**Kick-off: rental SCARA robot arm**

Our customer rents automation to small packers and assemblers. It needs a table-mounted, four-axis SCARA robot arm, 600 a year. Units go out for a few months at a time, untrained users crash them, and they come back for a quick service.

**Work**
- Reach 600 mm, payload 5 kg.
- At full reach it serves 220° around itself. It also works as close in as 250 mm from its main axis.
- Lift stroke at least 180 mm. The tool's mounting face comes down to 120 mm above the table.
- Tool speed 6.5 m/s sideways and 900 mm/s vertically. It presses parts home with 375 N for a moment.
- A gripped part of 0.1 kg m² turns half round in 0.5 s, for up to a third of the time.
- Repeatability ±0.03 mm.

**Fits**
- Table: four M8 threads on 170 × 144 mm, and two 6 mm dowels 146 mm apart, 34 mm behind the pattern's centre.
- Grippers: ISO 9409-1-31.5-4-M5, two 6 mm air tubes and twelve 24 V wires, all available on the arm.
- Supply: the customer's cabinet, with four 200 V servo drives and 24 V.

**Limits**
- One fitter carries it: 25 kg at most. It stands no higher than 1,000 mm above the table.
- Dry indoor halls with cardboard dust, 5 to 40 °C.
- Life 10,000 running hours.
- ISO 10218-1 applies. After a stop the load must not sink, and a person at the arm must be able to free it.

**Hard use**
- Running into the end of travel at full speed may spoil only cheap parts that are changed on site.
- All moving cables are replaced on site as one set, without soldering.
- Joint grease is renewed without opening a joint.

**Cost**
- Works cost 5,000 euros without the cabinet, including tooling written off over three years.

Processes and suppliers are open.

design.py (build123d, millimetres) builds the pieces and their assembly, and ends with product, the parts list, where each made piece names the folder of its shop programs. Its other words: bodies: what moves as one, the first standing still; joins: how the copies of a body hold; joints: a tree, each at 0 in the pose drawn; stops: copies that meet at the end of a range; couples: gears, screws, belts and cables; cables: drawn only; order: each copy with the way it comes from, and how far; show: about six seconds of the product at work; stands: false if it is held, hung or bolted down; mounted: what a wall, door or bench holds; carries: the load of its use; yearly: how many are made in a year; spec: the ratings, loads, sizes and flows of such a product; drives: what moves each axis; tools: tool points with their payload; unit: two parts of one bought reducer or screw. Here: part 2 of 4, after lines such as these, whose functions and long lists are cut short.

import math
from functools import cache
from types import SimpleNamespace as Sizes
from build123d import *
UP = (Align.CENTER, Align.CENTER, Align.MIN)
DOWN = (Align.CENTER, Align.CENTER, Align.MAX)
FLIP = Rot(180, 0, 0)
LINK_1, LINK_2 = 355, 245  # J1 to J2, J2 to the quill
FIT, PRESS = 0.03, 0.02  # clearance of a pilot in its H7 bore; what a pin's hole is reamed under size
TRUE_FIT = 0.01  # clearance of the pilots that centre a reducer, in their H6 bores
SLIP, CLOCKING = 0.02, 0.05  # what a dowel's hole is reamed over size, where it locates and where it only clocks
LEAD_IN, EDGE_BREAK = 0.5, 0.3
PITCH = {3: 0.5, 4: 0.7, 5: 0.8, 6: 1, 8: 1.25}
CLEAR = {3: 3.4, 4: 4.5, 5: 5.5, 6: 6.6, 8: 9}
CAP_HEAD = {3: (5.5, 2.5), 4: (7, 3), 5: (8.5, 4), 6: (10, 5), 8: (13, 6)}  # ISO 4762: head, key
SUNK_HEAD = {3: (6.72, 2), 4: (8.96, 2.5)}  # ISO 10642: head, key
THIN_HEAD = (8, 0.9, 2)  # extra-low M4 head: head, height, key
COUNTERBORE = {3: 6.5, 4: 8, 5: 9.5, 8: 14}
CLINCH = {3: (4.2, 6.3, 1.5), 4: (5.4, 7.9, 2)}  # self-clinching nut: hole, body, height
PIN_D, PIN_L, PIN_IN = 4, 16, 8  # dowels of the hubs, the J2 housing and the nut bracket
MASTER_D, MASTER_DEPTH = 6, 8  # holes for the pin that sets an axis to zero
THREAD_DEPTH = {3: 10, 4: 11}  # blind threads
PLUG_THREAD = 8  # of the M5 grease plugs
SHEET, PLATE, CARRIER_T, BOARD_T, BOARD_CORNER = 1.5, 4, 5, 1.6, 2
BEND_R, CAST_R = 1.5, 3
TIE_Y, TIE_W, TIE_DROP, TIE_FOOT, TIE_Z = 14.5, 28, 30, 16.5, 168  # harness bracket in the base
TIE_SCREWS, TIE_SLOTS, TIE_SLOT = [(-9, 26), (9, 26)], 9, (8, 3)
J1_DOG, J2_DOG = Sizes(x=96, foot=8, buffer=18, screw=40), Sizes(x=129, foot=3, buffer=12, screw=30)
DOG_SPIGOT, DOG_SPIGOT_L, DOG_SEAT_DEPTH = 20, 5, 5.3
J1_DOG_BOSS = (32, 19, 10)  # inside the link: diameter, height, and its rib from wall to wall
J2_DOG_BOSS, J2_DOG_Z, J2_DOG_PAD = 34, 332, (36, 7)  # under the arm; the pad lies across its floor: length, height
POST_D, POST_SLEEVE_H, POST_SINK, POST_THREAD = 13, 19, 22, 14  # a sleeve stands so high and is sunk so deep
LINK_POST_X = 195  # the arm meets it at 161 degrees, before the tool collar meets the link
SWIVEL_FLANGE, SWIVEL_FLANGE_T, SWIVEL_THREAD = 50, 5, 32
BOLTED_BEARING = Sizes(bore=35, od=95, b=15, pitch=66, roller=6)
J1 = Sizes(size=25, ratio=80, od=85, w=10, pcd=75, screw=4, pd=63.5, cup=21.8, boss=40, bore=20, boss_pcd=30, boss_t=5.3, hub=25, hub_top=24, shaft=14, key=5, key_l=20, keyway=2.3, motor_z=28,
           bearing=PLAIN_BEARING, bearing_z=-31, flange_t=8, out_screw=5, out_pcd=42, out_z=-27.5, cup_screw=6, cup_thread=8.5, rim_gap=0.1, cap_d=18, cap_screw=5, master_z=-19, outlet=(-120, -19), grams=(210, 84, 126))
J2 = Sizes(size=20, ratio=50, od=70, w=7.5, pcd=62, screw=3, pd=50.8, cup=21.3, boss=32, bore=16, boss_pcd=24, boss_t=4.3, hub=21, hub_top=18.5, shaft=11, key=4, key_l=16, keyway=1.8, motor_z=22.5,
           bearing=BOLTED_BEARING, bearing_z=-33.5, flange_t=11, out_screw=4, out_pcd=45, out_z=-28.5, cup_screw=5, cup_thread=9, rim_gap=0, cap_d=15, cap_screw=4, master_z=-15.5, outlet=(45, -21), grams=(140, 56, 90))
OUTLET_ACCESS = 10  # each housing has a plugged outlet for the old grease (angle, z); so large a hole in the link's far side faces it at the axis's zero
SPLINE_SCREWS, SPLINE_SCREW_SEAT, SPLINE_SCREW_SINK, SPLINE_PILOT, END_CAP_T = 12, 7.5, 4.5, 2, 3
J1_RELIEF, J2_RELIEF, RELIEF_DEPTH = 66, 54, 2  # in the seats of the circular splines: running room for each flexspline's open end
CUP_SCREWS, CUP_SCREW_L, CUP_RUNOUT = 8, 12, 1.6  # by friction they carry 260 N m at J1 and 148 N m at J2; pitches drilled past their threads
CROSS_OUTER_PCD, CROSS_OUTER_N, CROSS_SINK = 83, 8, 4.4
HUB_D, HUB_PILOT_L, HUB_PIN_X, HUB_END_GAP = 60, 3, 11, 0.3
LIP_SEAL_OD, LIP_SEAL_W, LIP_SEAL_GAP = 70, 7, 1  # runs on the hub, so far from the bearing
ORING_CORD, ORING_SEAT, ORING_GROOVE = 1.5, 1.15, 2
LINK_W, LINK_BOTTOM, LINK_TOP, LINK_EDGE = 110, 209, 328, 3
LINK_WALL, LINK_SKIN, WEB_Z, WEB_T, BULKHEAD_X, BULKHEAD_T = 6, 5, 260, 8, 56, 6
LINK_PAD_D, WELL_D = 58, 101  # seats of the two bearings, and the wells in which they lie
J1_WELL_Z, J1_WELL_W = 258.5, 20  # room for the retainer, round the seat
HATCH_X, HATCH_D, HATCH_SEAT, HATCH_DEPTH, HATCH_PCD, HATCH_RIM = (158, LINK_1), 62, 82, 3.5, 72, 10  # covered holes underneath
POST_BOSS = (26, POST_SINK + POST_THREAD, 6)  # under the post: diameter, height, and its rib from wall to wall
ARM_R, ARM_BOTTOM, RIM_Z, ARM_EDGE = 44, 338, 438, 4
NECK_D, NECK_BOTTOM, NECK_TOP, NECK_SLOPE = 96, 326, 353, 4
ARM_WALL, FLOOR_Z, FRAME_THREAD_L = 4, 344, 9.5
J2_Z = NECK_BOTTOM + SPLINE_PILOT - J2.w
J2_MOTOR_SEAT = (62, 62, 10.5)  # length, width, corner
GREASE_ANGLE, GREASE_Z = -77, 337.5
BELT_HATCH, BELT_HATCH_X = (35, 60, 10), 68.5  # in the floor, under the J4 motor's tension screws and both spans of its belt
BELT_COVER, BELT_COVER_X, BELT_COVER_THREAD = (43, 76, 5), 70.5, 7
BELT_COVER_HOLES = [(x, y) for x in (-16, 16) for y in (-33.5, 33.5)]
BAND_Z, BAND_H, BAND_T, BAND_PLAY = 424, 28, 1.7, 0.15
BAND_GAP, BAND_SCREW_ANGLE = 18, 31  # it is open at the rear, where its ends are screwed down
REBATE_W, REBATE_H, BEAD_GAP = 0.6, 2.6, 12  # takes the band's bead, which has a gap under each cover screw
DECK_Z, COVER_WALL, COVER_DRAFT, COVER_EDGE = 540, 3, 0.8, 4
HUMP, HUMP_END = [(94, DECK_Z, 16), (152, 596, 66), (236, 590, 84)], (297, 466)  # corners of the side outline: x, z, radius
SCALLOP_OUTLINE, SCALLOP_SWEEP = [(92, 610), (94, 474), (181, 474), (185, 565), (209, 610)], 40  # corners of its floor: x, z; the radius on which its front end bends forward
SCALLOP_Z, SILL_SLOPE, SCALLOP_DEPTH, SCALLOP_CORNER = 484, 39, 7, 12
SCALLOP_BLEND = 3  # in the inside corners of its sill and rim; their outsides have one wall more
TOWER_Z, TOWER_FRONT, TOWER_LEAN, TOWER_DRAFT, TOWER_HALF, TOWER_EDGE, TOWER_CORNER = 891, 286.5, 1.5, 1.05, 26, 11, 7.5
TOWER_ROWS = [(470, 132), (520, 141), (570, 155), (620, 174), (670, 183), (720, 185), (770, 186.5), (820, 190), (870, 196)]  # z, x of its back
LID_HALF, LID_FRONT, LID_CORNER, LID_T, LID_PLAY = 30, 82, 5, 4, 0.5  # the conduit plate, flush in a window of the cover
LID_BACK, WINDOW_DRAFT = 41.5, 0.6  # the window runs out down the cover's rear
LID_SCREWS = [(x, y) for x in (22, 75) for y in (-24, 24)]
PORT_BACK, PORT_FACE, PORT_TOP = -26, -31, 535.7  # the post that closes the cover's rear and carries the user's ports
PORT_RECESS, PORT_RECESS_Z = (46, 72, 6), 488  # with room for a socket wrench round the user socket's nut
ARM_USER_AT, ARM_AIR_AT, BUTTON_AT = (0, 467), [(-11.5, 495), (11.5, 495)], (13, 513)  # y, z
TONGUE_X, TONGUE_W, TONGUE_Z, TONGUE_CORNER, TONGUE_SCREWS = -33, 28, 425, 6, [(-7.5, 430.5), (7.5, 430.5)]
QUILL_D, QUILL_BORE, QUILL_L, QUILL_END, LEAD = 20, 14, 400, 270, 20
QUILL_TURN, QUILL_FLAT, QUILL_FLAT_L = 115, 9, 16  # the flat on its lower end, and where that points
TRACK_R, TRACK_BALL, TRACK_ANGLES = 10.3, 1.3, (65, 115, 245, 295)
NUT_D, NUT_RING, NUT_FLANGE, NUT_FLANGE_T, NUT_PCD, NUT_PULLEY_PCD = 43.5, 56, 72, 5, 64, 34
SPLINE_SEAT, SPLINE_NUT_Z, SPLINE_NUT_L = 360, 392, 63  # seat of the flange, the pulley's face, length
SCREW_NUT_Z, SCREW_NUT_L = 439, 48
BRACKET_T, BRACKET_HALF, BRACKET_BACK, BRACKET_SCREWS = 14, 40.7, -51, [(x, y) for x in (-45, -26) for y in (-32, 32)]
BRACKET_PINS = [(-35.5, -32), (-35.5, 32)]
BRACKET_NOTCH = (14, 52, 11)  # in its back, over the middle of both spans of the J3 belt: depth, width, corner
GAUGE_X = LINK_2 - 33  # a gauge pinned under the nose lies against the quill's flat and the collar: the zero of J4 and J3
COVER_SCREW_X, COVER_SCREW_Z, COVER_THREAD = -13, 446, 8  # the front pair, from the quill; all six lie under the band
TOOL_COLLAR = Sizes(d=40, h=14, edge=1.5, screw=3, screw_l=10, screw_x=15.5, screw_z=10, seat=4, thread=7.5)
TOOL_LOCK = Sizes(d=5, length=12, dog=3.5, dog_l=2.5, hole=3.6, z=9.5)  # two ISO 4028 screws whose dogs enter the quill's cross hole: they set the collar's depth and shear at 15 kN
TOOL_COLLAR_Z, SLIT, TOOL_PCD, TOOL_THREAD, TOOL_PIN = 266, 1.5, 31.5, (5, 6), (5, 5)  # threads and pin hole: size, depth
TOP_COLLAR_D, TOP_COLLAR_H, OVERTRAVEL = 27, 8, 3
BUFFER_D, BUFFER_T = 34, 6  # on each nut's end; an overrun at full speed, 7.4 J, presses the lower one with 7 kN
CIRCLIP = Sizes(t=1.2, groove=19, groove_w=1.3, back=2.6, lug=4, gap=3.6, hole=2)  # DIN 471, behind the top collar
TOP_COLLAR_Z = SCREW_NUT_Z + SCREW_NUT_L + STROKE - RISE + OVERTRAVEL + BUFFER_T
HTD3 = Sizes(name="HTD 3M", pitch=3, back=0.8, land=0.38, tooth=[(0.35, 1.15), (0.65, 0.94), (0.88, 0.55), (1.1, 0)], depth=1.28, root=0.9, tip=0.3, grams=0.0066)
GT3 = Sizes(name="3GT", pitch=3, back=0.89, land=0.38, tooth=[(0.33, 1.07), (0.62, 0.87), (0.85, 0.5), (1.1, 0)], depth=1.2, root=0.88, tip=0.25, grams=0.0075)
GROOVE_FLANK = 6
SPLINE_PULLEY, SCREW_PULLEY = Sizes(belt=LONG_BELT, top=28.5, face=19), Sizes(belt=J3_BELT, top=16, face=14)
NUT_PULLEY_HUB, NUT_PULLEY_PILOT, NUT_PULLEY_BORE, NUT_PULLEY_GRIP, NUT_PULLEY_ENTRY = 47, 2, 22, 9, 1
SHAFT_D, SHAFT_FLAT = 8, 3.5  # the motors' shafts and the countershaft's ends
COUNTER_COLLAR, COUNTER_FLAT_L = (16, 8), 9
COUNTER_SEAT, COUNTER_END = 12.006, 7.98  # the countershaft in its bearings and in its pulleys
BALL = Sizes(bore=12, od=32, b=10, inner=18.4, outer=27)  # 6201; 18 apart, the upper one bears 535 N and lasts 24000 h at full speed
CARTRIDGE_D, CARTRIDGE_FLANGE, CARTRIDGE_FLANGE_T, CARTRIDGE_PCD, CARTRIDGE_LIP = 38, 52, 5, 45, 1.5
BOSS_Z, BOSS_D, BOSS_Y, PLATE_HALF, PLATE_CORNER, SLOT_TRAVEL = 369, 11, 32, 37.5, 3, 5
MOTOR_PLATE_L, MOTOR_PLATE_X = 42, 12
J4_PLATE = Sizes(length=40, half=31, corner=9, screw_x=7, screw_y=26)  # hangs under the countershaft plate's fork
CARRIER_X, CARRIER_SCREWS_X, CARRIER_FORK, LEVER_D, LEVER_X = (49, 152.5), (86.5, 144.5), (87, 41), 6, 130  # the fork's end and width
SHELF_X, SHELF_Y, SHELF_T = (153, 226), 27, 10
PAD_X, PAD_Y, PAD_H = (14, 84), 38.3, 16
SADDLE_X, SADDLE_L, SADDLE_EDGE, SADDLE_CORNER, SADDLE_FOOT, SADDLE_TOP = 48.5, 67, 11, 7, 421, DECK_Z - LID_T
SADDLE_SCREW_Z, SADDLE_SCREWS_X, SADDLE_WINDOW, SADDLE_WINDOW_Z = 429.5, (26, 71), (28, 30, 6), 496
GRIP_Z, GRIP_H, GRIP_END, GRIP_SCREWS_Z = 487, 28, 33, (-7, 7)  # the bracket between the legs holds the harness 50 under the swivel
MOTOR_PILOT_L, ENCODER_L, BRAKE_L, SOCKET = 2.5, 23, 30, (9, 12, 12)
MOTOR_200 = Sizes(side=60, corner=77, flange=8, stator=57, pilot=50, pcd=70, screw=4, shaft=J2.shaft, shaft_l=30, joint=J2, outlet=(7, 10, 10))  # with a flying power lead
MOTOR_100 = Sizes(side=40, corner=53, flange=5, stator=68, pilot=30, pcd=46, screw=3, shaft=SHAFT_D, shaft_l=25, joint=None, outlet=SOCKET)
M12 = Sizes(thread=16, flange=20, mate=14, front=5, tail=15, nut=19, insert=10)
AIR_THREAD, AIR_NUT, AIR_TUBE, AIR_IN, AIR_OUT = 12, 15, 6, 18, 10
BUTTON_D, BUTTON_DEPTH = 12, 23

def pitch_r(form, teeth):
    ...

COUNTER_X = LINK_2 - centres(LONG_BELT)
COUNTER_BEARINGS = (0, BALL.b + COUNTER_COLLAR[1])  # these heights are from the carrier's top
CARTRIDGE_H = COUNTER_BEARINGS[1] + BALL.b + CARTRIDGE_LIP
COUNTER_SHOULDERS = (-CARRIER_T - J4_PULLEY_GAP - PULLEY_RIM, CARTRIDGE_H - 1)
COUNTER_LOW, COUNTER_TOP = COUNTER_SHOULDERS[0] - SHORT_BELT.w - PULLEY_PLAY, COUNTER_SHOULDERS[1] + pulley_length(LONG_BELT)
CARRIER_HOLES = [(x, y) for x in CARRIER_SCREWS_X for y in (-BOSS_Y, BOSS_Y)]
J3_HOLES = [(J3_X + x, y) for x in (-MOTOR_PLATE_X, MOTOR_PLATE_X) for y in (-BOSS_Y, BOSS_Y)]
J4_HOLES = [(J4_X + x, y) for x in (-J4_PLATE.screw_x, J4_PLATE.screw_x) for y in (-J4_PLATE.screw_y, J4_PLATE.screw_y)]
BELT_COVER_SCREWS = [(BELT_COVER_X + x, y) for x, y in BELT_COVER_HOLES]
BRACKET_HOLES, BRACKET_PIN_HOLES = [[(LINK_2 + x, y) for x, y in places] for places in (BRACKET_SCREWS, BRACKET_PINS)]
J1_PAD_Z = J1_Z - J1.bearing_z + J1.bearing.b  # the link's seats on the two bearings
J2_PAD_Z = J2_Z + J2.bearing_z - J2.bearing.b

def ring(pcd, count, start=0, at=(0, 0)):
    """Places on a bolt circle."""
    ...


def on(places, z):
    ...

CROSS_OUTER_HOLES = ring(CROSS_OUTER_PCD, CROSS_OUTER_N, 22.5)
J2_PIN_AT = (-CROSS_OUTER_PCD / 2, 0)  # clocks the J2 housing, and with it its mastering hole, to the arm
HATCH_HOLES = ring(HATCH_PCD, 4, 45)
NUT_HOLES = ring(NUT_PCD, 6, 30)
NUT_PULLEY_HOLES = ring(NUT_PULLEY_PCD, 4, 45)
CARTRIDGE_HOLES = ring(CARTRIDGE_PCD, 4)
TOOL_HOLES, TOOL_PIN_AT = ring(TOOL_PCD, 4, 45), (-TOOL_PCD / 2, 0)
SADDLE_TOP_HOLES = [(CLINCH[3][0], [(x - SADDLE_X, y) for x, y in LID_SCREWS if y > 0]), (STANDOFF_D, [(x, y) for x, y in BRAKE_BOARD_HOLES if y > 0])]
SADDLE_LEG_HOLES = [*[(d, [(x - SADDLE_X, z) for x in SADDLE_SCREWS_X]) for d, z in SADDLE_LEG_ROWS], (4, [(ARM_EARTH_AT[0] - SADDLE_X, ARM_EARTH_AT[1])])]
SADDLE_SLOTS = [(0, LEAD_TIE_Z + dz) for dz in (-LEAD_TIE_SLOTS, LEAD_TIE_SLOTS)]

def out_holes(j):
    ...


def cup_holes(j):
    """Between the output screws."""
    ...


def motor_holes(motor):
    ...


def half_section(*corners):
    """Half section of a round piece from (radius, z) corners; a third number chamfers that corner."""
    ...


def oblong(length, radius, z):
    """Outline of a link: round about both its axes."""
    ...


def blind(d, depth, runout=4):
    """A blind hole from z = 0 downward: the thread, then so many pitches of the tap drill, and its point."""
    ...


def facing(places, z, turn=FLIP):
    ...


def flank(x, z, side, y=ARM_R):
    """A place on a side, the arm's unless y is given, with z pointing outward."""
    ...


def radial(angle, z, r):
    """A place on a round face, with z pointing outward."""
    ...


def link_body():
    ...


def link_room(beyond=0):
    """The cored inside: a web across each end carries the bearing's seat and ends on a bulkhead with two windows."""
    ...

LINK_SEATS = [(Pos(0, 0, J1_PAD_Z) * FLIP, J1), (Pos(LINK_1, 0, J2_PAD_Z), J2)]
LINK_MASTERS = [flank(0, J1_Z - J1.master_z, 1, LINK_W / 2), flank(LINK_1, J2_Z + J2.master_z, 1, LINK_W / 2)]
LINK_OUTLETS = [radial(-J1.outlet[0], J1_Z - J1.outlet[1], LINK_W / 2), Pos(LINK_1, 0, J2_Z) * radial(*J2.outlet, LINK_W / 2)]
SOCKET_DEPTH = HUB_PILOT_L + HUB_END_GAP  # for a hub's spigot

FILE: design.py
def make_link():
    with BuildPart() as link:
        add(link_body())
        add(link_room(), mode=Mode.SUBTRACT)
        with BuildPart(mode=Mode.SUBTRACT):
            with Locations((0, 0, LINK_BOTTOM)):
                Cylinder(WELL_D / 2, J1_WELL_Z - LINK_BOTTOM, align=UP)
            with Locations((0, 0, J1_PAD_Z)):
                Cylinder(WELL_D / 2 - J1_WELL_W, J1_WELL_Z - J1_PAD_Z, align=UP, mode=Mode.SUBTRACT)
            with Locations((LINK_1, 0, J2_PAD_Z)):
                Cylinder(WELL_D / 2, LINK_TOP - J2_PAD_Z, align=UP)
        for d, mouths in ((WELL_D, [*facing([(0, 0)], LINK_BOTTOM), Pos(LINK_1, 0, LINK_TOP)]), (HATCH_SEAT, facing([(x, 0) for x in HATCH_X], LINK_BOTTOM))):
            with Locations(*mouths):
                Cone(d / 2 - LEAD_IN, d / 2 + LEAD_IN, 2 * LEAD_IN, align=DOWN, mode=Mode.SUBTRACT)
        for (seat, j), hole in zip(LINK_SEATS, (J1.out_screw, CLEAR[J2.out_screw])):
            with Locations(seat):
                Hole(j.bearing.bore / 2, SOCKET_DEPTH)
                Cone(j.bearing.bore / 2, j.bearing.bore / 2 + 0.3, 0.3, align=DOWN, mode=Mode.SUBTRACT)
                for d, places in ((hole, out_holes(j)), (PIN_D + CLOCKING, [(HUB_PIN_X, 0)])):
                    with Locations(*places):
                        Hole(d / 2, 20)
        with Locations(*LINK_MASTERS):
            Hole(MASTER_D / 2, LINK_WALL + 1)
        with Locations(*LINK_OUTLETS):
            Hole(OUTLET_ACCESS / 2, LINK_WALL + 1)
        for at, d, deep, boss in ((Pos(J1_DOG.x, 0, LINK_BOTTOM) * FLIP, DOG_SPIGOT, DOG_SEAT_DEPTH, J1_DOG_BOSS), (Pos(LINK_POST_X, 0, LINK_TOP), POST_D + CLOCKING, POST_SINK, POST_BOSS)):
            with Locations(at):
                CounterBoreHole(8 / 2, d / 2, deep, boss[1])
                Cone(d / 2, d / 2 + LEAD_IN, LEAD_IN, align=DOWN, mode=Mode.SUBTRACT)
        with Locations(*[(x, 0, LINK_BOTTOM) for x in HATCH_X]):
            Cylinder(HATCH_SEAT / 2, HATCH_DEPTH, align=UP, mode=Mode.SUBTRACT)
            with Locations(*HATCH_HOLES):
                Hole(3 / 2, HATCH_RIM)
    return link.part


def make_link_cover():
    with BuildPart() as cover:
        with BuildSketch():
            Circle(HATCH_SEAT / 2 - 0.5)
            with Locations(*HATCH_HOLES):
                Circle(CLEAR[3] / 2, mode=Mode.SUBTRACT)
        extrude(amount=SHEET)
    return cover.part


# ================================================================ second arm
GREASE = Plane(radial(GREASE_ANGLE, GREASE_Z, NECK_D / 2))


def from_behind(x, y, z):
    """A place that faces the rear, with z pointing outward."""
    return Pos(x, y, z) * Rot(0, -90, 0)


def round_the_rear(r):
    """The places of the band's two screws, at that radius."""
    return [Rot(0, 0, side * BAND_SCREW_ANGLE) * from_behind(-r, 0, COVER_SCREW_Z) for side in (-1, 1)]


TONGUE_SEATS = [from_behind(1 - ARM_R, y, z) for y, z in TONGUE_SCREWS]


@cache
def frame_body():
    with BuildPart() as body:
        extrude(oblong(LINK_2, ARM_R, ARM_BOTTOM), RIM_Z - ARM_BOTTOM)
        fillet(body.faces().sort_by(Axis.Z)[0].edges(), ARM_EDGE)
        revolve(half_section((0, NECK_BOTTOM), (NECK_D / 2, NECK_BOTTOM), (NECK_D / 2, NECK_TOP), (ARM_R - 2, NECK_TOP + NECK_SLOPE + 2), (0, NECK_TOP + NECK_SLOPE + 2)), Axis.Z)
        with Locations((J2_DOG.x, 0, J2_DOG_Z)):
            Cylinder(J2_DOG_BOSS / 2, ARM_BOTTOM - J2_DOG_Z, align=UP)
    return body.part


@cache
def frame_room(beyond=0):
    """The cored inside, round the seat of the spline nut, the bosses of the carrier, the shelves of the upper plates and the pads of dog, saddle and port post."""
    r = ARM_R - ARM_WALL
    with BuildPart() as room:
        extrude(oblong(LINK_2, r, FLOOR_Z), RIM_Z - FLOOR_Z + beyond)
        fillet(room.faces().sort_by(Axis.Z)[0].edges(), CAST_R)
        with BuildSketch(Plane.XY.offset(FLOOR_Z)):
            with Locations((LINK_2, 0)):
                Circle(NUT_FLANGE / 2 + 1)
                Rectangle(ARM_R + 10, 2 * ARM_R, align=(Align.MIN, Align.CENTER))
                Rectangle(30, 2 * ARM_R)
        extrude(amount=SPLINE_SEAT - FLOOR_Z, mode=Mode.SUBTRACT)
        with BuildSketch(Plane.XY.offset(FLOOR_Z)):
            with Locations(*[(x, y + math.copysign(BOSS_D / 2, y)) for x, y in CARRIER_HOLES]):
                SlotCenterToCenter(BOSS_D, BOSS_D, rotation=90)
        extrude(amount=BOSS_Z - FLOOR_Z, mode=Mode.SUBTRACT)
        with Locations((J2_DOG.x, 0, FLOOR_Z)):
            Box(J2_DOG_PAD[0], 2 * ARM_R, J2_DOG_PAD[1], align=UP, mode=Mode.SUBTRACT)
        with BuildSketch(Plane.XY.offset(RIM_Z - SHELF_T)):
            with Locations(*[(sum(SHELF_X) / 2, side * (SHELF_Y + 10)) for side in (-1, 1)]):
                RectangleRounded(SHELF_X[1] - SHELF_X[0], 20, 3)
        extrude(amount=SHELF_T + beyond, mode=Mode.SUBTRACT)
        with Locations((LINK_2, 0, RIM_Z - SHELF_T)):
            Cylinder(NUT_FLANGE / 2 + 1.5, SHELF_T + beyond, align=UP)
        with Locations(*[(sum(PAD_X) / 2, side * (PAD_Y + 5), RIM_Z - PAD_H) for side in (-1, 1)]):
            Box(PAD_X[1] - PAD_X[0], 10, PAD_H + beyond, align=UP, mode=Mode.SUBTRACT)
        with Locations((TONGUE_X, 0, TONGUE_Z - 1)):
            Box(ARM_R + TONGUE_X, TONGUE_W, RIM_Z - TONGUE_Z + 1 + beyond, align=(Align.MAX, Align.CENTER, Align.MIN), mode=Mode.SUBTRACT)
    return room.part


def belt_hatch():
    with BuildSketch(Plane.XY.offset(ARM_BOTTOM)) as outline:
        with Locations((BELT_HATCH_X, 0)):
            RectangleRounded(*BELT_HATCH)
    return outline.sketch


def make_arm_frame():
    seat = J2_Z + J2.motor_z
    with BuildPart() as frame:
        add(frame_body())
        add(frame_room(), mode=Mode.SUBTRACT)
        with BuildSketch(Plane.XY.offset(seat)):
            RectangleRounded(*J2_MOTOR_SEAT)
        extrude(amount=FLOOR_Z + CAST_R - seat, mode=Mode.SUBTRACT)
        with Locations(Pos(0, 0, NECK_BOTTOM) * FLIP):
            CounterBoreHole(MOTOR_200.pilot / 2, J2.od / 2, SPLINE_PILOT)
            Hole(J2_RELIEF / 2, SPLINE_PILOT + RELIEF_DEPTH)
            Cone(J2.od / 2 - LEAD_IN, J2.od / 2 + LEAD_IN, 2 * LEAD_IN, align=DOWN, mode=Mode.SUBTRACT)
        with Locations((LINK_2, 0, SPLINE_SEAT)):
            Hole(NUT_RING / 2)
        with BuildSketch(Plane.XY.offset(RIM_Z)):
            with Locations((LINK_2 / 2, 0)):
                SlotCenterToCenter(LINK_2, 2 * ARM_R + 2)
                SlotCenterToCenter(LINK_2, 2 * (ARM_R - REBATE_W), mode=Mode.SUBTRACT)
        extrude(amount=-REBATE_H, mode=Mode.SUBTRACT)
        with Locations(*facing(ring(J2.pcd, SPLINE_SCREWS), NECK_BOTTOM + SPLINE_PILOT)):
            add(blind(3, THREAD_DEPTH[3]), mode=Mode.SUBTRACT)
        with Locations(*facing(CROSS_OUTER_HOLES, NECK_BOTTOM)):
            add(blind(4, THREAD_DEPTH[4] + 1), mode=Mode.SUBTRACT)
        with Locations(*on(motor_holes(MOTOR_200), seat), *on(CARRIER_HOLES, BOSS_Z), *[(LINK_2 + x, y, SPLINE_SEAT) for x, y in NUT_HOLES]):
            add(blind(4, FRAME_THREAD_L), mode=Mode.SUBTRACT)
        with Locations(*on(J3_HOLES + BRACKET_HOLES, RIM_Z)):
            Hole(4 / 2, SHELF_T)
        with Locations(*on(BRACKET_PIN_HOLES, RIM_Z)):
            Hole((PIN_D - PRESS) / 2, SHELF_T)
        with Locations(Pos(*J2_PIN_AT, NECK_BOTTOM) * FLIP):
            Hole((PIN_D + SLIP) / 2, PIN_L - PIN_IN + 1)
        with Locations(Pos(J2_DOG.x, 0, J2_DOG_Z) * FLIP):
            CounterBoreHole(8 / 2, DOG_SPIGOT / 2, DOG_SEAT_DEPTH, FLOOR_Z + J2_DOG_PAD[1] - J2_DOG_Z)
            Cone(DOG_SPIGOT / 2, DOG_SPIGOT / 2 + LEAD_IN, LEAD_IN, align=DOWN, mode=Mode.SUBTRACT)
        extrude(belt_hatch(), FLOOR_Z - ARM_BOTTOM, mode=Mode.SUBTRACT)
        with Locations(*facing(BELT_COVER_SCREWS, ARM_BOTTOM)):
            add(blind(3, BELT_COVER_THREAD), mode=Mode.SUBTRACT)
        with Locations(Pos(GAUGE_X, 0, ARM_BOTTOM) * FLIP):
            Hole(MASTER_D / 2, MASTER_DEPTH)
        with Locations(*[flank(x, SADDLE_SCREW_Z, side) for x in SADDLE_SCREWS_X for side in (-1, 1)]):
            CounterSinkHole(CLEAR[4] / 2, SUNK_HEAD[4][0] / 2, ARM_R - PAD_Y, 90)
        with Locations(*[at * Pos(0, 0, 1) for at in TONGUE_SEATS]):
            CounterSinkHole(CLEAR[4] / 2, SUNK_HEAD[4][0] / 2 + 1, ARM_R + TONGUE_X, 90)
        with Locations(GREASE):
            Hole(5 / 2, PLUG_THREAD)
            Hole((5 - PITCH[5]) / 2, (NECK_D - MOTOR_200.pilot) / 2 + 1)
    return frame.part


def make_belt_cover():
    with BuildPart() as cover:
        with BuildSketch():
            RectangleRounded(*BELT_COVER)
            with Locations(*BELT_COVER_HOLES):
                Circle(CLEAR[3] / 2, mode=Mode.SUBTRACT)
        extrude(amount=SHEET)
    return cover.part


def hump_outline(wall):
    with BuildSketch(Plane.XZ.offset(-60)) as outline:
        with BuildLine():
            Polyline((-60, BAND_Z), (-60, DECK_Z), *[(x, z) for x, z, _ in HUMP], HUMP_END, (HUMP_END[0], BAND_Z), close=True)
        make_face()
        for x, z, radius in HUMP:
            fillet(outline.vertices().sort_by_distance((x, z, 0))[0], radius)
        if wall:
            offset(amount=-wall, kind=Kind.INTERSECTION)
    return outline.sketch


def tower_section(z, back, inset, wall):
    rise = z - TOWER_ROWS[0][0]
    front = TOWER_FRONT - rise * math.tan(math.radians(TOWER_LEAN)) - inset
    half = TOWER_HALF - rise * math.tan(math.radians(TOWER_DRAFT)) - inset
    with BuildSketch(Plane.XY.offset(z)) as section:
        with Locations(((back + inset + front) / 2, 0)):
            Rectangle(front - back - inset, 2 * half)
        fillet(section.vertices().group_by(Axis.X)[-1], half - 2)
        fillet(section.vertices().group_by(Axis.X)[0], TOWER_CORNER - wall - 0.15 * (inset - wall))
    return section.sketch


def tower_body(wall):
    z, back = TOWER_ROWS[-1]
    turns = [math.radians(a) for a in (0, 15, 30, 45, 60, 75, 85)]
    with BuildPart() as tower:
        loft([tower_section(z, back, wall, wall) for z, back in TOWER_ROWS])
        loft([tower_section(z + (TOWER_Z - z - wall) * math.sin(a) / math.sin(turns[-1]), back + 3 * math.sin(a), wall + (TOWER_EDGE - wall) * (1 - math.cos(a)), wall) for a in turns])
    return tower.part


def scallop_body(wall):
    """The hollow in the cover's near flank: a sloping sill and ends at 45 degrees, the front one sweeping forward at the top, all blended into its floor."""
    floor = Plane((0, SCALLOP_DEPTH + wall - cover_r(0), 0), x_dir=(1, 0, 0), z_dir=(0, -1, math.tan(math.radians(COVER_DRAFT))))
    sill = Plane((0, -cover_r(SCALLOP_Z), SCALLOP_Z), z_dir=(0, -1, math.tan(math.radians(SILL_SLOPE)))).offset(-wall)
    with BuildPart() as scallop:
        with BuildSketch(floor) as outline:
            Polygon(*SCALLOP_OUTLINE, align=None)
            fillet(outline.vertices().group_by(Axis.Y)[1], SCALLOP_SWEEP)
            if wall:
                offset(amount=wall * math.tan(math.radians(45 / 2)), kind=Kind.INTERSECTION)
        extrude(amount=2 * SCALLOP_DEPTH)
        draft(scallop.faces().filter_by(floor, reverse=True), floor, -45)
        fillet(scallop.faces().sort_by(Axis.Y)[-1].edges().filter_by(Axis.X, reverse=True), SCALLOP_CORNER + wall)
        split(bisect_by=sill)
        fillet(scallop.faces().filter_by(sill)[0].edges().sort_by(Axis.Y)[1:], SCALLOP_BLEND + wall)
    return scallop.part


@cache
def cover_body(wall=0):
    """The cover's outside or, with a wall, the room inside it."""
    with BuildPart() as body:
        extrude(oblong(LINK_2, ARM_R - wall, RIM_Z - bool(wall)), 170, taper=COVER_DRAFT)
        extrude(hump_outline(wall), 120, dir=(0, -1, 0), mode=Mode.INTERSECT)
        scallop = scallop_body(wall)
        add([scallop, scallop.mirror(Plane.XZ)], mode=Mode.SUBTRACT)
        flanks = body.faces().sort_by(Axis.Y)
        fillet([e for e in body.edges(Select.NEW) if e in flanks[0].edges() + flanks[-1].edges()], SCALLOP_BLEND + COVER_WALL - wall)
        roof = [f for f in body.faces() if f.area > 600 and f.center().Z > SCALLOP_Z + 10 and f.normal_at().Z > 0.3]
        fillet([e for f in roof for e in f.edges() if e.bounding_box().size.X > 0.01], COVER_EDGE - 0.75 * wall)
        add(tower_body(wall))
        fillet(body.edges(Select.NEW), COVER_EDGE + wall)
    return body.part


def lid_outline(grow, z):
    """Open-ended toward the rear."""
    with BuildSketch(Plane.XY.offset(z)) as outline:
        with Locations((LID_FRONT + grow, 0)):
            Rectangle(LID_FRONT + ARM_R + 10, 2 * (LID_HALF + grow), align=(Align.MAX, Align.CENTER))
        fillet(outline.vertices().group_by(Axis.X)[-1], LID_CORNER + grow)
    return outline.sketch


def window_growth(z):
    return (DECK_Z - z) * math.tan(math.radians(WINDOW_DRAFT))


def cover_window():
    """Passes conduit plate, elbow fitting and port post: the cover lifts straight off the wired arm."""
    with BuildPart() as window:
        loft([lid_outline(LID_PLAY + window_growth(z), z) for z in (RIM_Z - 1, DECK_Z + 0.5)], ruled=True)
    return window.part


def cover_r(z):
    return ARM_R - (z - RIM_Z) * math.tan(math.radians(COVER_DRAFT))


COVER_SCREWS = [flank(x, COVER_SCREW_Z, side, ARM_R - THIN_HEAD[1]) for side in (-1, 1) for x in (*SADDLE_SCREWS_X, LINK_2 + COVER_SCREW_X)]


def cover_screw_seat(length):
    """A flat seat, and the hole through the wall under it."""
    head, hole, wall = THIN_HEAD[0] / 2 + 0.25, CLEAR[4] / 2, COVER_WALL - THIN_HEAD[1] + 0.5
    with BuildPart() as seat:
        revolve(half_section((0, -wall), (hole, -wall), (hole, 0), (head, 0), (head, length), (0, length)), Axis.Z)
    return seat.part


def make_cover():
    with BuildPart() as cover:
        add(cover_body())
        add(cover_body(COVER_WALL), mode=Mode.SUBTRACT)
        add(cover_window(), mode=Mode.SUBTRACT)
        with Locations(*COVER_SCREWS):
            add(cover_screw_seat(2), mode=Mode.SUBTRACT)
    return cover.part


PORT_HOLES = [(M12.thread + 0.5, [ARM_USER_AT]), (AIR_THREAD + 0.5, ARM_AIR_AT), (BUTTON_D + 0.2, [BUTTON_AT])]
BAND_THREAD_L = cover_r(COVER_SCREW_Z) + PORT_BACK / math.cos(math.radians(BAND_SCREW_ANGLE))


def port_post_outline():
    with BuildSketch(Plane.YZ.offset(PORT_BACK)) as outline:
        side = [(TONGUE_W / 2, TONGUE_Z), (TONGUE_W / 2, RIM_Z), *[(LID_HALF + window_growth(z), z) for z in (RIM_Z, PORT_TOP)]]
        Polygon(*side, *[(-y, z) for y, z in side[::-1]], align=None)
        fillet(outline.vertices().group_by(Axis.Y)[1].sort_by(Axis.X)[1:3], TONGUE_CORNER)
    return outline.sketch


def port_recess():
    with BuildSketch(Plane.YZ.offset(PORT_FACE)) as outline:
        with Locations((0, PORT_RECESS_Z)):
            RectangleRounded(*PORT_RECESS)
    return outline.sketch


def make_port_post():
    """Stands on the frame's rim, its tongue screwed to the frame's rear pad, and continues the cover's round."""
    with BuildPart() as post:
        with Locations((0, 0, RIM_Z)):
            Cone(ARM_R, cover_r(PORT_TOP), PORT_TOP - RIM_Z, align=UP)
            Box(-2 * TONGUE_X, 2 * LID_HALF, RIM_Z - TONGUE_Z, align=DOWN)
        extrude(port_post_outline(), ARM_R, dir=(-1, 0, 0), mode=Mode.INTERSECT)
        extrude(port_recess(), ARM_R, dir=(-1, 0, 0), mode=Mode.SUBTRACT)
        for d, places in (*PORT_HOLES, (4, TONGUE_SCREWS)):
            with Locations(*[from_behind(TONGUE_X, y, z) for y, z in places]):
                Hole(d / 2, PORT_BACK - TONGUE_X)
        with Locations(*round_the_rear(ARM_R)):
            Hole(4 / 2, BAND_THREAD_L + 3)
    return post.part


BEAD_Z = RIM_Z - 0.9  # where the band is thickest, and its mould parts
BAND_LEAN = math.tan(math.radians(0.6))
BAND_OUTSIDE = [(ARM_R + BAND_PLAY + BAND_T - abs(z - BEAD_Z) * BAND_LEAN, z) for z in (BAND_Z, BEAD_Z, BAND_Z + BAND_H)]
BAND_INSIDE = [(ARM_R + BAND_PLAY + (BEAD_Z - BAND_Z) * BAND_LEAN, BAND_Z), (ARM_R + BAND_PLAY, RIM_Z - REBATE_H - 0.4), (ARM_R - REBATE_W + 0.1, BEAD_Z), (ARM_R - REBATE_W + 0.12, RIM_Z - 0.1),
               (ARM_R + BAND_PLAY, RIM_Z - 0.05), (ARM_R + BAND_PLAY + (BAND_Z + BAND_H - RIM_Z) * BAND_LEAN, BAND_Z + BAND_H)]


def oblong_loft(rows):
    with BuildPart() as body:
        loft([oblong(LINK_2, r, z) for r, z in rows], ruled=True)
    return body.part


BAND_SCREWS = round_the_rear(BAND_OUTSIDE[1][0] - (COVER_SCREW_Z - BEAD_Z) * BAND_LEAN)


def band_blank():
    with BuildPart() as band:
        add(oblong_loft(BAND_OUTSIDE))
        add(oblong_loft(BAND_INSIDE), mode=Mode.SUBTRACT)
        with BuildSketch(Plane.YZ):
            end = [(BAND_GAP + abs(z - BEAD_Z) * BAND_LEAN, z) for _, z in BAND_OUTSIDE]
            Polygon(*end, *[(-y, z) for y, z in end[::-1]], align=None)
        extrude(amount=2 * ARM_R, dir=(-1, 0, 0), mode=Mode.SUBTRACT)
        with Locations(*COVER_SCREWS):
            Box(BEAD_GAP, 2 * BAND_H, THIN_HEAD[1] + BAND_PLAY, align=UP, mode=Mode.SUBTRACT)
    return band.part


def make_band():
    """Closes the joint of frame and cover and hides their screws; its bead lies under the cover's rim. With its two screws out, its ends spread by hand and it lifts off."""
    with BuildPart() as band:
        add(band_blank())
        with Locations(*[at * Pos(0, 0, 1) for at in BAND_SCREWS]):
            Hole(CLEAR[4] / 2, BAND_T + 2)
    return band.part


def make_conduit_plate():
    with BuildPart() as plate:
        with BuildSketch():
            add(lid_outline(0, 0))
            with Locations((LID_FRONT / 2, 0)):
                SlotCenterToCenter(LID_FRONT, 2 * LID_BACK, mode=Mode.INTERSECT)
            Circle(SWIVEL_THREAD / 2 + 0.2, mode=Mode.SUBTRACT)
            with Locations(*LID_SCREWS):
                Circle(CLEAR[3] / 2, mode=Mode.SUBTRACT)
        extrude(amount=LID_T)
    return plate.part


def make_saddle():
    """One half of the saddle. The two stand on the frame's pads, and carry the conduit plate, the harness bracket, the brake board, the earth stud, the leads' ties and the cover's rear screws."""
    with BuildPart() as saddle:
        with BuildSketch(Plane.YZ.offset(-SADDLE_L / 2)) as section:
            Polygon((SADDLE_EDGE, SADDLE_TOP), (SADDLE_EDGE, SADDLE_TOP - SHEET), (PAD_Y - SHEET, SADDLE_TOP - SHEET), (PAD_Y - SHEET, SADDLE_FOOT), (PAD_Y, SADDLE_FOOT), (PAD_Y, SADDLE_TOP), align=None)
            fillet(section.vertices().sort_by_distance((PAD_Y - SHEET, SADDLE_TOP - SHEET, 0))[0], BEND_R)
            fillet(section.vertices().sort_by_distance((PAD_Y, SADDLE_TOP, 0))[0], BEND_R + SHEET)
        extrude(amount=SADDLE_L)
        chamfer(saddle.edges().filter_by(Axis.Z).group_by(Axis.Y)[0], SADDLE_CORNER)
        for d, places in SADDLE_TOP_HOLES:
            with Locations(*on(places, SADDLE_TOP)):
                Hole(d / 2, SHEET)
        for d, places in SADDLE_LEG_HOLES:
            with Locations(*[flank(x, z, 1, PAD_Y) for x, z in places]):
                Hole(d / 2, SHEET)
        with BuildSketch(Plane.XZ):
            with Locations((0, SADDLE_WINDOW_Z)):
                RectangleRounded(*SADDLE_WINDOW)
            with Locations(*SADDLE_SLOTS):
                SlotOverall(*TIE_SLOT)
        extrude(amount=-PAD_Y, mode=Mode.SUBTRACT)
    return saddle.part


GRIP_HALF = PAD_Y - SHEET
GRIP_SCREWS = [(dz, side) for side in (-1, 1) for dz in GRIP_SCREWS_Z]


def make_harness_bracket():
    """Spans the saddle's legs in front of the J2 axis; the harness is tied to it, so that the swivel twists the leads along the whole conduit."""
    with BuildPart() as bracket:
        with BuildSketch() as section:
            side = [(TIE_Y, GRIP_HALF), (GRIP_END, GRIP_HALF), (GRIP_END, GRIP_HALF - SHEET), (TIE_Y + SHEET, GRIP_HALF - SHEET)]
            Polygon(*[(x, -y) for x, y in side], *side[::-1], align=None)
            fillet(section.vertices().group_by(Axis.X)[1], BEND_R)
            fillet(section.vertices().group_by(Axis.X)[0], BEND_R + SHEET)
        extrude(amount=GRIP_H / 2, both=True)
        with Locations(*[flank(SADDLE_SCREWS_X[0], dz, side, GRIP_HALF) for dz, side in GRIP_SCREWS]):
            Hole(CLINCH[4][0] / 2, SHEET)
        with BuildSketch(Plane.YZ):
            with Locations((-TIE_SLOTS, 0), (TIE_SLOTS, 0)):
                SlotOverall(*TIE_SLOT, rotation=90)
        extrude(amount=TIE_Y + SHEET, mode=Mode.SUBTRACT)
    return bracket.part


# ================================================================ J3 and J4
def slotted_plate(x0, x1, screws_x, half=PLATE_HALF, screws_y=BOSS_Y, nose=0):
    """Slides along its four screws to tension a belt; nose: what is cut off its front corners."""
    with BuildSketch() as outline:
        with Locations(((x0 + x1) / 2, 0)):
            Rectangle(x1 - x0, 2 * half)
        if nose:
            chamfer(outline.vertices().group_by(Axis.X)[-1], nose)
        fillet(outline.vertices(), PLATE_CORNER)
        with Locations(*[(x, y) for x in screws_x for y in (-screws_y, screws_y)]):
            SlotCenterToCenter(SLOT_TRAVEL, CLEAR[4], mode=Mode.SUBTRACT)
    return outline.sketch

def servo_plate(outline):
    """Takes a servo with a 40 flange and a 30 pilot."""
    with BuildPart() as plate:
        extrude(outline, PLATE)
        Hole(MOTOR_100.pilot / 2 + 0.15)
        with Locations(*motor_holes(MOTOR_100)):
            Hole(3 / 2)
    return plate.part


def make_motor_plate():
    return servo_plate(slotted_plate(-MOTOR_PLATE_L / 2, MOTOR_PLATE_L / 2, (-MOTOR_PLATE_X, MOTOR_PLATE_X)))


def make_j4_motor_plate():
    """Hangs under the countershaft plate, so that the pulley's teeth lie next to the motor's flange, and its screws face the hatch."""
    p = J4_PLATE
    return servo_plate(slotted_plate(-p.length / 2, p.length / 2, (-p.screw_x, p.screw_x), p.half, p.screw_y, p.corner))


CARRIER_THREADS = [(3, [(COUNTER_X + x, y) for x, y in CARTRIDGE_HOLES]), (4, J4_HOLES)]


def make_countershaft_plate():
    """Carries the countershaft and, in its fork, the J4 motor. Its screws lie clear of saddle and J3 motor; a rod stood in a lever hole and leaned on the shelf's end draws the long belt taut."""
    end, width = CARRIER_FORK
    with BuildPart() as plate:
        with BuildSketch():
            add(slotted_plate(*CARRIER_X, CARRIER_SCREWS_X))
            RectangleRounded(2 * end, width, PLATE_CORNER, mode=Mode.SUBTRACT)
            for d, places in ((BALL.outer, [(COUNTER_X, 0)]), (LEVER_D, [(LEVER_X, side * (BOSS_Y - 1)) for side in (-1, 1)]), *CARRIER_THREADS):
                with Locations(*places):
                    Circle(d / 2, mode=Mode.SUBTRACT)
        extrude(amount=CARRIER_T)
    return plate.part


def make_cartridge():
    """Holds the countershaft's two bearings between its lip and the plate."""
    lip = CARTRIDGE_H - CARTRIDGE_LIP
    with BuildPart() as cartridge:
        revolve(half_section((BALL.od / 2, 0, LEAD_IN), (CARTRIDGE_FLANGE / 2, 0, 0.3), (CARTRIDGE_FLANGE / 2, CARTRIDGE_FLANGE_T, 0.3), (CARTRIDGE_D / 2, CARTRIDGE_FLANGE_T), (CARTRIDGE_D / 2, CARTRIDGE_H, LEAD_IN),
                             (BALL.outer / 2, CARTRIDGE_H), (BALL.outer / 2, lip), (BALL.od / 2, lip)), Axis.Z)
        with Locations(*CARTRIDGE_HOLES):
            Hole(CLEAR[3] / 2)
    return cartridge.part


def make_bearing_spacer():
    """Stands between the two outer rings, as long as the countershaft's collar between the inner ones."""
    r, bore, length = BALL.od / 2 - 0.1, BALL.outer / 2, COUNTER_COLLAR[1]
    with BuildPart() as spacer:
        revolve(half_section((bore, 0), (r, 0, 0.3), (r, length, 0.3), (bore, length)), Axis.Z)
    return spacer.part


COUNTER_FLATS = [(COUNTER_LOW, COUNTER_LOW + COUNTER_FLAT_L), (COUNTER_TOP - COUNTER_FLAT_L, COUNTER_TOP)]


def countershaft_blank(end=COUNTER_END, seat=COUNTER_SEAT):
    """The pulleys lie against the shoulders at the bearing seats' ends."""
    collar, (low, high) = COUNTER_COLLAR[0] / 2, COUNTER_SHOULDERS
    with BuildPart() as blank:
        revolve(half_section((0, COUNTER_LOW), (end / 2, COUNTER_LOW, LEAD_IN), (end / 2, low), (seat / 2, low, 0.3), (seat / 2, BALL.b), (collar, BALL.b), (collar, COUNTER_BEARINGS[1]), (seat / 2, COUNTER_BEARINGS[1]),
                             (seat / 2, high, 0.3), (end / 2, high), (end / 2, COUNTER_TOP, LEAD_IN), (0, COUNTER_TOP)), Axis.Z)
    return blank.part


def make_countershaft():
    with BuildPart() as shaft:
        add(countershaft_blank())
        for z0, z1 in COUNTER_FLATS:
            with Locations((SHAFT_FLAT, 0, z0)):
                Box(2, SHAFT_D, z1 - z0, align=(Align.MIN, Align.CENTER, Align.MIN), mode=Mode.SUBTRACT)
    return shaft.part


def tip_r(form, teeth):
    return round(pitch_r(form, teeth) - form.land, 2)


@cache
def toothed(form_name, teeth):
    """Section of pulley stock: round roots, flanks that open, rounded tips."""
    form = {HTD3.name: HTD3, GT3.name: GT3}[form_name]
    r, a = tip_r(form, teeth), math.radians(GROOVE_FLANK)
    centre = r - form.depth + form.root
    foot = Vector(centre - form.root * math.sin(a), form.root * math.cos(a))
    mouth = foot + Vector(math.cos(a), math.sin(a)) * form.depth
    with BuildSketch() as groove:
        with BuildLine():
            ThreePointArc(foot, (r - form.depth, 0), (foot.X, -foot.Y))
            Polyline((foot.X, -foot.Y), (mouth.X, -mouth.Y), mouth, foot)
        make_face()
    with BuildSketch() as section:
        Circle(r)
        with PolarLocations(0, teeth):
            add(groove.sketch, mode=Mode.SUBTRACT)
        fillet([v for v in section.vertices() if math.hypot(v.X, v.Y) > r - 0.001], form.tip)
    return section.sketch


def nut_pulley_blank(p):
    """What the lathe leaves of the stock; the nut's end face is z = 0. The teeth are chamfered where the belt slides on."""
    r, low = tip_r(p.belt.form, p.belt.n2) + LEAD_IN, -NUT_PULLEY_PILOT
    with BuildPart() as blank:
        revolve(half_section((NUT_D / 2, low, 0.3), (NUT_PULLEY_HUB / 2, low, 0.3), (NUT_PULLEY_HUB / 2, p.top - p.face), (r, p.top - p.face), (r, p.top, NUT_PULLEY_ENTRY + LEAD_IN),
                             (NUT_PULLEY_BORE / 2, p.top, LEAD_IN), (NUT_PULLEY_BORE / 2, 0), (NUT_D / 2, 0)), Axis.Z)
    return blank.part


def make_nut_pulley(p):
    with BuildPart() as pulley:
        extrude(toothed(p.belt.form.name, p.belt.n2), p.top + 1, both=True)
        add(nut_pulley_blank(p), mode=Mode.INTERSECT)
        with Locations(*on(NUT_PULLEY_HOLES, p.top)):
            CounterBoreHole(CLEAR[5] / 2, COUNTERBORE[5] / 2, p.top - NUT_PULLEY_GRIP)
    return pulley.part


def make_spline_pulley():
    return make_nut_pulley(SPLINE_PULLEY)


def make_screw_pulley():
    return make_nut_pulley(SCREW_PULLEY)


BRACKET_SIDES = [flank(COVER_SCREW_X, COVER_SCREW_Z - RIM_Z, side, BRACKET_HALF) for side in (-1, 1)]


def make_nut_bracket():
    """Seat of the screw nut (56 ring, six M4 on 64), dowelled in line with the spline nut's; the cover's two front screws go into its sides."""
    with BuildPart() as bracket:
        with BuildSketch() as outline:
            Circle(BRACKET_HALF)
            Rectangle(-BRACKET_BACK, 2 * BRACKET_HALF, align=(Align.MAX, Align.CENTER))
            fillet(outline.vertices().group_by(Axis.X)[0], 5)
            with Locations((BRACKET_BACK, 0)):
                RectangleRounded(2 * BRACKET_NOTCH[0], *BRACKET_NOTCH[1:], mode=Mode.SUBTRACT)
        extrude(amount=BRACKET_T)
        with Locations((0, 0, BRACKET_T)):
            CounterSinkHole(NUT_RING / 2, NUT_RING / 2 + LEAD_IN, counter_sink_angle=90)
        for d, places in ((4, NUT_HOLES), (CLEAR[4], BRACKET_SCREWS), (PIN_D + SLIP, BRACKET_PINS)):
            with Locations(*places):
                Hole(d / 2)
        with Locations(*BRACKET_SIDES):
            add(blind(4, COVER_THREAD), mode=Mode.SUBTRACT)
    return bracket.part


TOOL_CLAMP = flank(TOOL_COLLAR.screw_x, TOOL_COLLAR.screw_z, -1, TOOL_COLLAR.seat)
TOOL_SET = from_behind(-TOOL_COLLAR.d / 2, 0, TOOL_COLLAR.screw_z)
TOOL_LOCKS = [flank(0, TOOL_LOCK.z, side, TOOL_COLLAR.d / 2) for side in (-1, 1)]
TOP_SET = from_behind(-TOP_COLLAR_D / 2, 0, TOP_COLLAR_H / 2)


def make_tool_collar():
    """Slit collar: two dog screws lock it to the quill, a set screw bears on the quill's flat, and its clamp screw takes up the play."""
    c = TOOL_COLLAR
    with BuildPart() as collar:
        revolve(half_section((QUILL_D / 2, 0, LEAD_IN), (c.d / 2, 0, LEAD_IN), (c.d / 2, c.h, c.edge), (QUILL_D / 2, c.h, LEAD_IN)), Axis.Z)
        Box(c.d, SLIT, 3 * c.h, align=(Align.MIN, Align.CENTER, Align.CENTER), mode=Mode.SUBTRACT)
        with BuildSketch(Plane(TOOL_CLAMP)):
            SlotCenterPoint((c.d / 4, 0), (0, 0), CAP_HEAD[c.screw][0] + 0.5)
        extrude(amount=c.d, mode=Mode.SUBTRACT)
        with Locations(TOOL_CLAMP):
            Cylinder(CLEAR[c.screw] / 2, c.seat, align=DOWN, mode=Mode.SUBTRACT)
            with Locations((0, 0, -c.seat)):
                add(blind(c.screw, c.thread), mode=Mode.SUBTRACT)
        with Locations(*facing(TOOL_HOLES, 0)):
            add(blind(*TOOL_THREAD, CUP_RUNOUT), mode=Mode.SUBTRACT)
        with Locations(Pos(*TOOL_PIN_AT) * FLIP):
            Hole(TOOL_PIN[0] / 2, TOOL_PIN[1])
        with Locations(TOOL_SET):
            Hole(4 / 2, c.d / 2)
        with Locations(*TOOL_LOCKS):
            Hole(TOOL_LOCK.d / 2, c.d / 2)
    return collar.part


def make_top_collar():
    """Lies under the circlip; its set screw only keeps it there."""
    r, bore = TOP_COLLAR_D / 2, (QUILL_D + FIT) / 2
    with BuildPart() as collar:
        revolve(half_section((bore, 0, LEAD_IN), (r, 0, 0.3), (r, TOP_COLLAR_H, 0.3), (bore, TOP_COLLAR_H)), Axis.Z)
        with Locations(TOP_SET):
            Hole(3 / 2, r)
    return collar.part


def make_buffer():
    with BuildPart() as buffer:
        Cylinder(BUFFER_D / 2, BUFFER_T, align=UP)
        Hole(QUILL_D / 2 + 0.25)
    return buffer.part


# ================================================================ bought: strain wave sets and bearings
def make_circular_spline(j):
    with BuildPart() as spline:
        r, bore = (j.od - TRUE_FIT) / 2, 0.501 * j.pd  # the fine teeth are drawn as smooth faces
        revolve(half_section((bore, 0), (r, 0, LEAD_IN), (r, j.w, LEAD_IN), (bore, j.w)), Axis.Z)
        with PolarLocations(j.pcd / 2, SPLINE_SCREWS):
            Hole(CLEAR[j.screw] / 2)
    return spline.part


def make_flexspline(j):
    r, t, low, b = 0.4965 * j.pd, 0.012 * j.pd, -j.cup, j.boss / 2
    with BuildPart() as cup:
        revolve(half_section((j.bore / 2, low), (b, low), (b, low + t / 2), (r - 4 * t, low + t / 2), (r - t / 2, low + 4 * t), (r - t / 2, -t), (r, 0), (r, j.w - 0.3), (r - 1.5 * t, j.w - 0.3),
                             (r - 1.5 * t, low + 4.5 * t), (r - 4.5 * t, low + 1.5 * t), (b, low + 1.5 * t), (b, low + j.boss_t), (j.bore / 2, low + j.boss_t)), Axis.Z)
        with Locations(*cup_holes(j)):
            Hole(CLEAR[j.cup_screw] / 2)
    return cup.part


def make_wave_generator(j):
    ball, mid, top = 0.035 * j.pd, 0.41 * j.pd, j.w - 0.5
    with BuildPart() as plug:
        revolve(half_section((j.shaft / 2, 0), (0.475 * j.pd, 0), (0.475 * j.pd, top), (mid + 0.8 * ball, top), (mid + 0.8 * ball, j.w / 2), (mid - 0.8 * ball, j.w / 2), (mid - 0.8 * ball, top),
                             (j.hub / 2, top), (j.hub / 2, j.hub_top), (j.shaft / 2, j.hub_top)), Axis.Z)
        with Locations((0, 0, j.w / 2 + 0.5)):
            with PolarLocations(mid, 23):
                Sphere(ball)
        Box(j.shaft / 2 + j.keyway, j.key, 3 * j.hub_top, align=(Align.MIN, Align.CENTER, Align.CENTER), mode=Mode.SUBTRACT)
    return plug.part


def make_cross_outer_ring(b):
    """With the lip of a seal at each face."""
    p, h, c, r = b.pitch / 2 + 0.25, b.roller * 0.707, b.b / 2, (b.od - TRUE_FIT) / 2
    lip = [(p, 1.5), (p - 0.45, 1.5), (p - 0.45, 0.5), (p, 0.5), (p, 0)]
    with BuildPart() as outer:
        revolve(half_section(*lip, (r, 0, LEAD_IN), (r, b.b, LEAD_IN), *[(x, b.b - z) for x, z in lip[::-1]], (p, c + h), (p + h, c), (p, c - h)), Axis.Z)
        if b is BOLTED_BEARING:
            with Locations(*on(CROSS_OUTER_HOLES, b.b)):
                CounterBoreHole(CLEAR[4] / 2, COUNTERBORE[4] / 2, CROSS_SINK)
    return outer.part


def make_cross_inner_ring(b):
    p, h, c = b.pitch / 2, b.roller * 0.707, b.b / 2  # the crossed rollers are drawn as one ridge
    with BuildPart() as inner:
        revolve(half_section((b.bore / 2, 0, LEAD_IN), (p - 0.25, 0), (p - 0.25, c - h), (p, c - h), (p + h, c), (p, c + h), (p - 0.25, c + h), (p - 0.25, b.b), (b.bore / 2, b.b, LEAD_IN)), Axis.Z)
        if b is BOLTED_BEARING:
            with Locations(*out_holes(J2)):
                Hole(J2.out_screw / 2)
    return inner.part


def make_ball_inner_ring():
    with BuildPart() as inner:
        revolve(half_section((BALL.bore / 2, 0), (BALL.inner / 2, 0), (BALL.inner / 2, BALL.b), (BALL.bore / 2, BALL.b)), Axis.Z)
    return inner.part


def make_ball_outer_ring():
    seal, land, r, b = BALL.inner / 2 + 0.05, BALL.outer / 2, BALL.od / 2, BALL.b
    with BuildPart() as outer:
        revolve(half_section((seal, 0.3), (land, 0.3), (land, 0), (r, 0), (r, b), (land, b), (land, b - 0.3), (seal, b - 0.3)), Axis.Z)
    return outer.part


def make_lip_seal():
    """Its back is z = 0, and its lip faces the grease."""
    r, h, w = HUB_D / 2, (LIP_SEAL_OD - HUB_D) / 2, LIP_SEAL_W
    case = [(0.93, 0), (1, 0.1), (1, 0.9), (0.93, 1), (0.76, 1), (0.72, 0.95), (0.72, 0.28)]
    lip = [(0.3, 0.28), (0.25, 0.42), (0.3, 0.56), (0.3, 0.76), (0.36, 0.8), (0.36, 0.88), (0.3, 0.95), (0.23, 0.95), (0, 0.72), (0.2, 0.28), (0.22, 0)]
    with BuildPart() as seal:
        revolve(half_section(*[(r + a * h, b * w) for a, b in case], *[(r + a * w, b * w) for a, b in lip]), Axis.Z)
    return seal.part


def make_oring(bore):
    with BuildPart() as oring:
        Torus((bore + ORING_CORD) / 2, ORING_CORD / 2)
    return oring.part


# ================================================================ bought: servo motors, with the flange on z = 0 and the shaft pointing down
def motor_section(m, z, length, inset=0):
    """A length of the motor's body, cut away at the corners for its screws."""
    with BuildPart() as body:
        with BuildSketch(Plane.XY.offset(z)) as section:
            Rectangle(m.side - 2 * inset, m.side - 2 * inset)
            chamfer(section.vertices(), m.side - 2 * inset - (m.pcd - CAP_HEAD[m.screw][0] - 1.5) / math.sqrt(2))
        extrude(amount=length)
    return body.part


def make_stator(m):
    with BuildPart() as stator:
        with BuildSketch():
            Rectangle(m.side, m.side)
            Circle(m.corner / 2, mode=Mode.INTERSECT)
            with Locations(*motor_holes(m)):
                Circle(CLEAR[m.screw] / 2, mode=Mode.SUBTRACT)
        extrude(amount=m.flange)
        add(motor_section(m, m.flange, m.stator - m.flange))
        Cylinder((m.pilot - (TRUE_FIT if m.joint else FIT)) / 2, MOTOR_PILOT_L, align=DOWN)
        with Locations((m.side / 2, 0, m.stator - m.outlet[2])):  # socket or outlet of the power lead
            Box(*m.outlet, align=(Align.MIN, Align.CENTER, Align.MIN))
        Hole(m.shaft / 2 + 2.05)
        with Locations((0, 0, 12)):
            Cylinder(m.side / 4 + 0.5, m.stator - 22, align=UP, mode=Mode.SUBTRACT)
    return stator.part


def key_seat(j):
    """Place of the key in the motor's frame: on the keyseat's floor, halfway along the wave generator."""
    return Pos(j.shaft / 2 + j.keyway - 0.2 - j.key, 0, j.hub_top / 2 - j.motor_z) * Rot(0, 90, 0)


def make_key(j):
    with BuildPart() as key:
        with BuildSketch():
            SlotOverall(j.key_l, j.key)
        extrude(amount=j.key)
    return key.part


def make_rotor(m):
    j, r, neck = m.joint, m.shaft / 2, m.shaft / 2 + 2
    shoulder = j.hub_top - j.motor_z if j else -MOTOR_PILOT_L
    with BuildPart() as rotor:
        revolve(half_section((0, -m.shaft_l), (r, -m.shaft_l, LEAD_IN), (r, shoulder), (neck, shoulder), (neck, 12.1), (m.side / 4, 12.1), (m.side / 4, m.stator - 10.1), (neck, m.stator - 10.1),
                             (neck, m.stator - 0.5), (0, m.stator - 0.5)), Axis.Z)
        if j:
            with Locations(key_seat(j)):
                add(make_key(j), mode=Mode.SUBTRACT)
            with Locations((0, 0, -m.shaft_l)):
                Cylinder(j.cap_screw / 2, 11, align=UP, mode=Mode.SUBTRACT)
        else:
            with Locations((SHAFT_FLAT, 0, -m.shaft_l)):
                Box(2, m.shaft, m.shaft_l - 4, align=(Align.MIN, Align.CENTER, Align.MIN), mode=Mode.SUBTRACT)
    return rotor.part


def make_motor_brake(m):
    with BuildPart() as brake:
        add(motor_section(m, 0, BRAKE_L))
        with Locations((m.side / 2, 0, BRAKE_L - SOCKET[2])):
            Box(*SOCKET, align=(Align.MIN, Align.CENTER, Align.MIN))
    return brake.part


def make_encoder(m):
    with BuildPart() as encoder:
        add(motor_section(m, 0, ENCODER_L, 1))
        chamfer(encoder.faces().sort_by(Axis.Z)[-1].edges(), 2)
        with Locations((m.side / 2 - 12, 0, ENCODER_L)):  # socket of the encoder lead
            Box(SOCKET[2], SOCKET[1], 7, align=UP)
    return encoder.part


# ================================================================ bought: ball screw spline, belts and pulleys
def make_quill():
    """Hollow shaft with four straight ball tracks, a right-hand helical one, a flat and a cross hole for the tool, and a circlip's groove."""
    with BuildPart() as turn:
        with BuildLine():
            Helix(LEAD, LEAD, TRACK_R)
        with BuildSketch(Plane.XZ):
            with Locations((TRACK_R, 0)):
                Circle(1.7)
        sweep(is_frenet=True)
    with BuildPart() as quill:
        revolve(half_section((QUILL_BORE / 2, 0), (QUILL_D / 2, 0, LEAD_IN), (QUILL_D / 2, QUILL_L, LEAD_IN), (QUILL_BORE / 2, QUILL_L)), Axis.Z)
        with Locations(*[Location((0, 0, z), (0, 0, 20)) for z in range(LEAD, QUILL_L - LEAD, LEAD)]):
            add(turn.part, mode=Mode.SUBTRACT)
        with Locations(*[Rot(0, 0, a) * Pos(TRACK_R, 0, 0) for a in TRACK_ANGLES]):
            Cylinder(TRACK_BALL, 3 * QUILL_L, mode=Mode.SUBTRACT)
        with Locations((QUILL_FLAT, 0, 0)):
            Box(2, QUILL_D, QUILL_FLAT_L, align=(Align.MIN, Align.CENTER, Align.MIN), mode=Mode.SUBTRACT)
        with Locations(flank(0, TOOL_COLLAR_Z + TOOL_LOCK.z - QUILL_END, 1, QUILL_D / 2)):
            Hole(TOOL_LOCK.hole / 2, QUILL_D)
        with BuildSketch(Plane.XY.offset(TOP_COLLAR_Z + TOP_COLLAR_H - QUILL_END + CIRCLIP.t)):
            Circle(QUILL_D)
            Circle(CIRCLIP.groove / 2, mode=Mode.SUBTRACT)
        extrude(amount=-CIRCLIP.groove_w, mode=Mode.SUBTRACT)
    return quill.part


def make_circlip():
    c, r = CIRCLIP, CIRCLIP.groove / 2
    across = (c.gap + c.lug) / 2
    with BuildPart() as clip:
        with BuildSketch():
            with Locations((0, 0.2 * c.back)):
                Circle(r + 0.8 * c.back)
            Rectangle(c.gap + 2 * c.lug, 2 * r, align=(Align.CENTER, Align.MAX))
            Circle(r + c.lug, mode=Mode.INTERSECT)
            Circle(r, mode=Mode.SUBTRACT)
            Rectangle(c.gap, 2 * r, align=(Align.CENTER, Align.MAX), mode=Mode.SUBTRACT)
            with Locations(*[(x, -math.sqrt((r + c.lug / 2) ** 2 - across ** 2)) for x in (-across, across)]):
                Circle(c.hole / 2, mode=Mode.SUBTRACT)
        extrude(amount=c.t)
    return clip.part


def races(z0, z1, r):
    """Two rows of balls between z0 and z1, drawn as ridges."""
    return [p for z in (z0 + 6, z1 - 6) for p in ((r, z - 2), (r + 2, z), (r, z + 2))]


SPLINE_RING = (SPLINE_NUT_Z - SPLINE_SEAT - NUT_FLANGE_T, SPLINE_NUT_Z - SPLINE_SEAT + 19)  # from the nut's pulley face
SCREW_FLANGE = RIM_Z + BRACKET_T - SCREW_NUT_Z
SCREW_RING = (SCREW_FLANGE - 8, SCREW_FLANGE + 17)


def make_nut_body(length, span, tracks=()):
    """The pulley's face is z = 0."""
    r, bore = (NUT_D - FIT) / 2, QUILL_D / 2 + 0.04
    with BuildPart() as nut:
        revolve(half_section((bore, 0), (r, 0, LEAD_IN), *races(*span, r), (r, span[1]), (17, span[1]), (17, length, LEAD_IN), (bore, length)), Axis.Z)
        with Locations(*NUT_PULLEY_HOLES):
            Cylinder(5 / 2, 8, align=UP, mode=Mode.SUBTRACT)
        for a in tracks:  # a row of balls
            with Locations(Rot(0, 0, a) * Pos(TRACK_R, 0, 5)):
                Cylinder(TRACK_BALL - 0.04, length - 10, align=UP)
    return nut.part
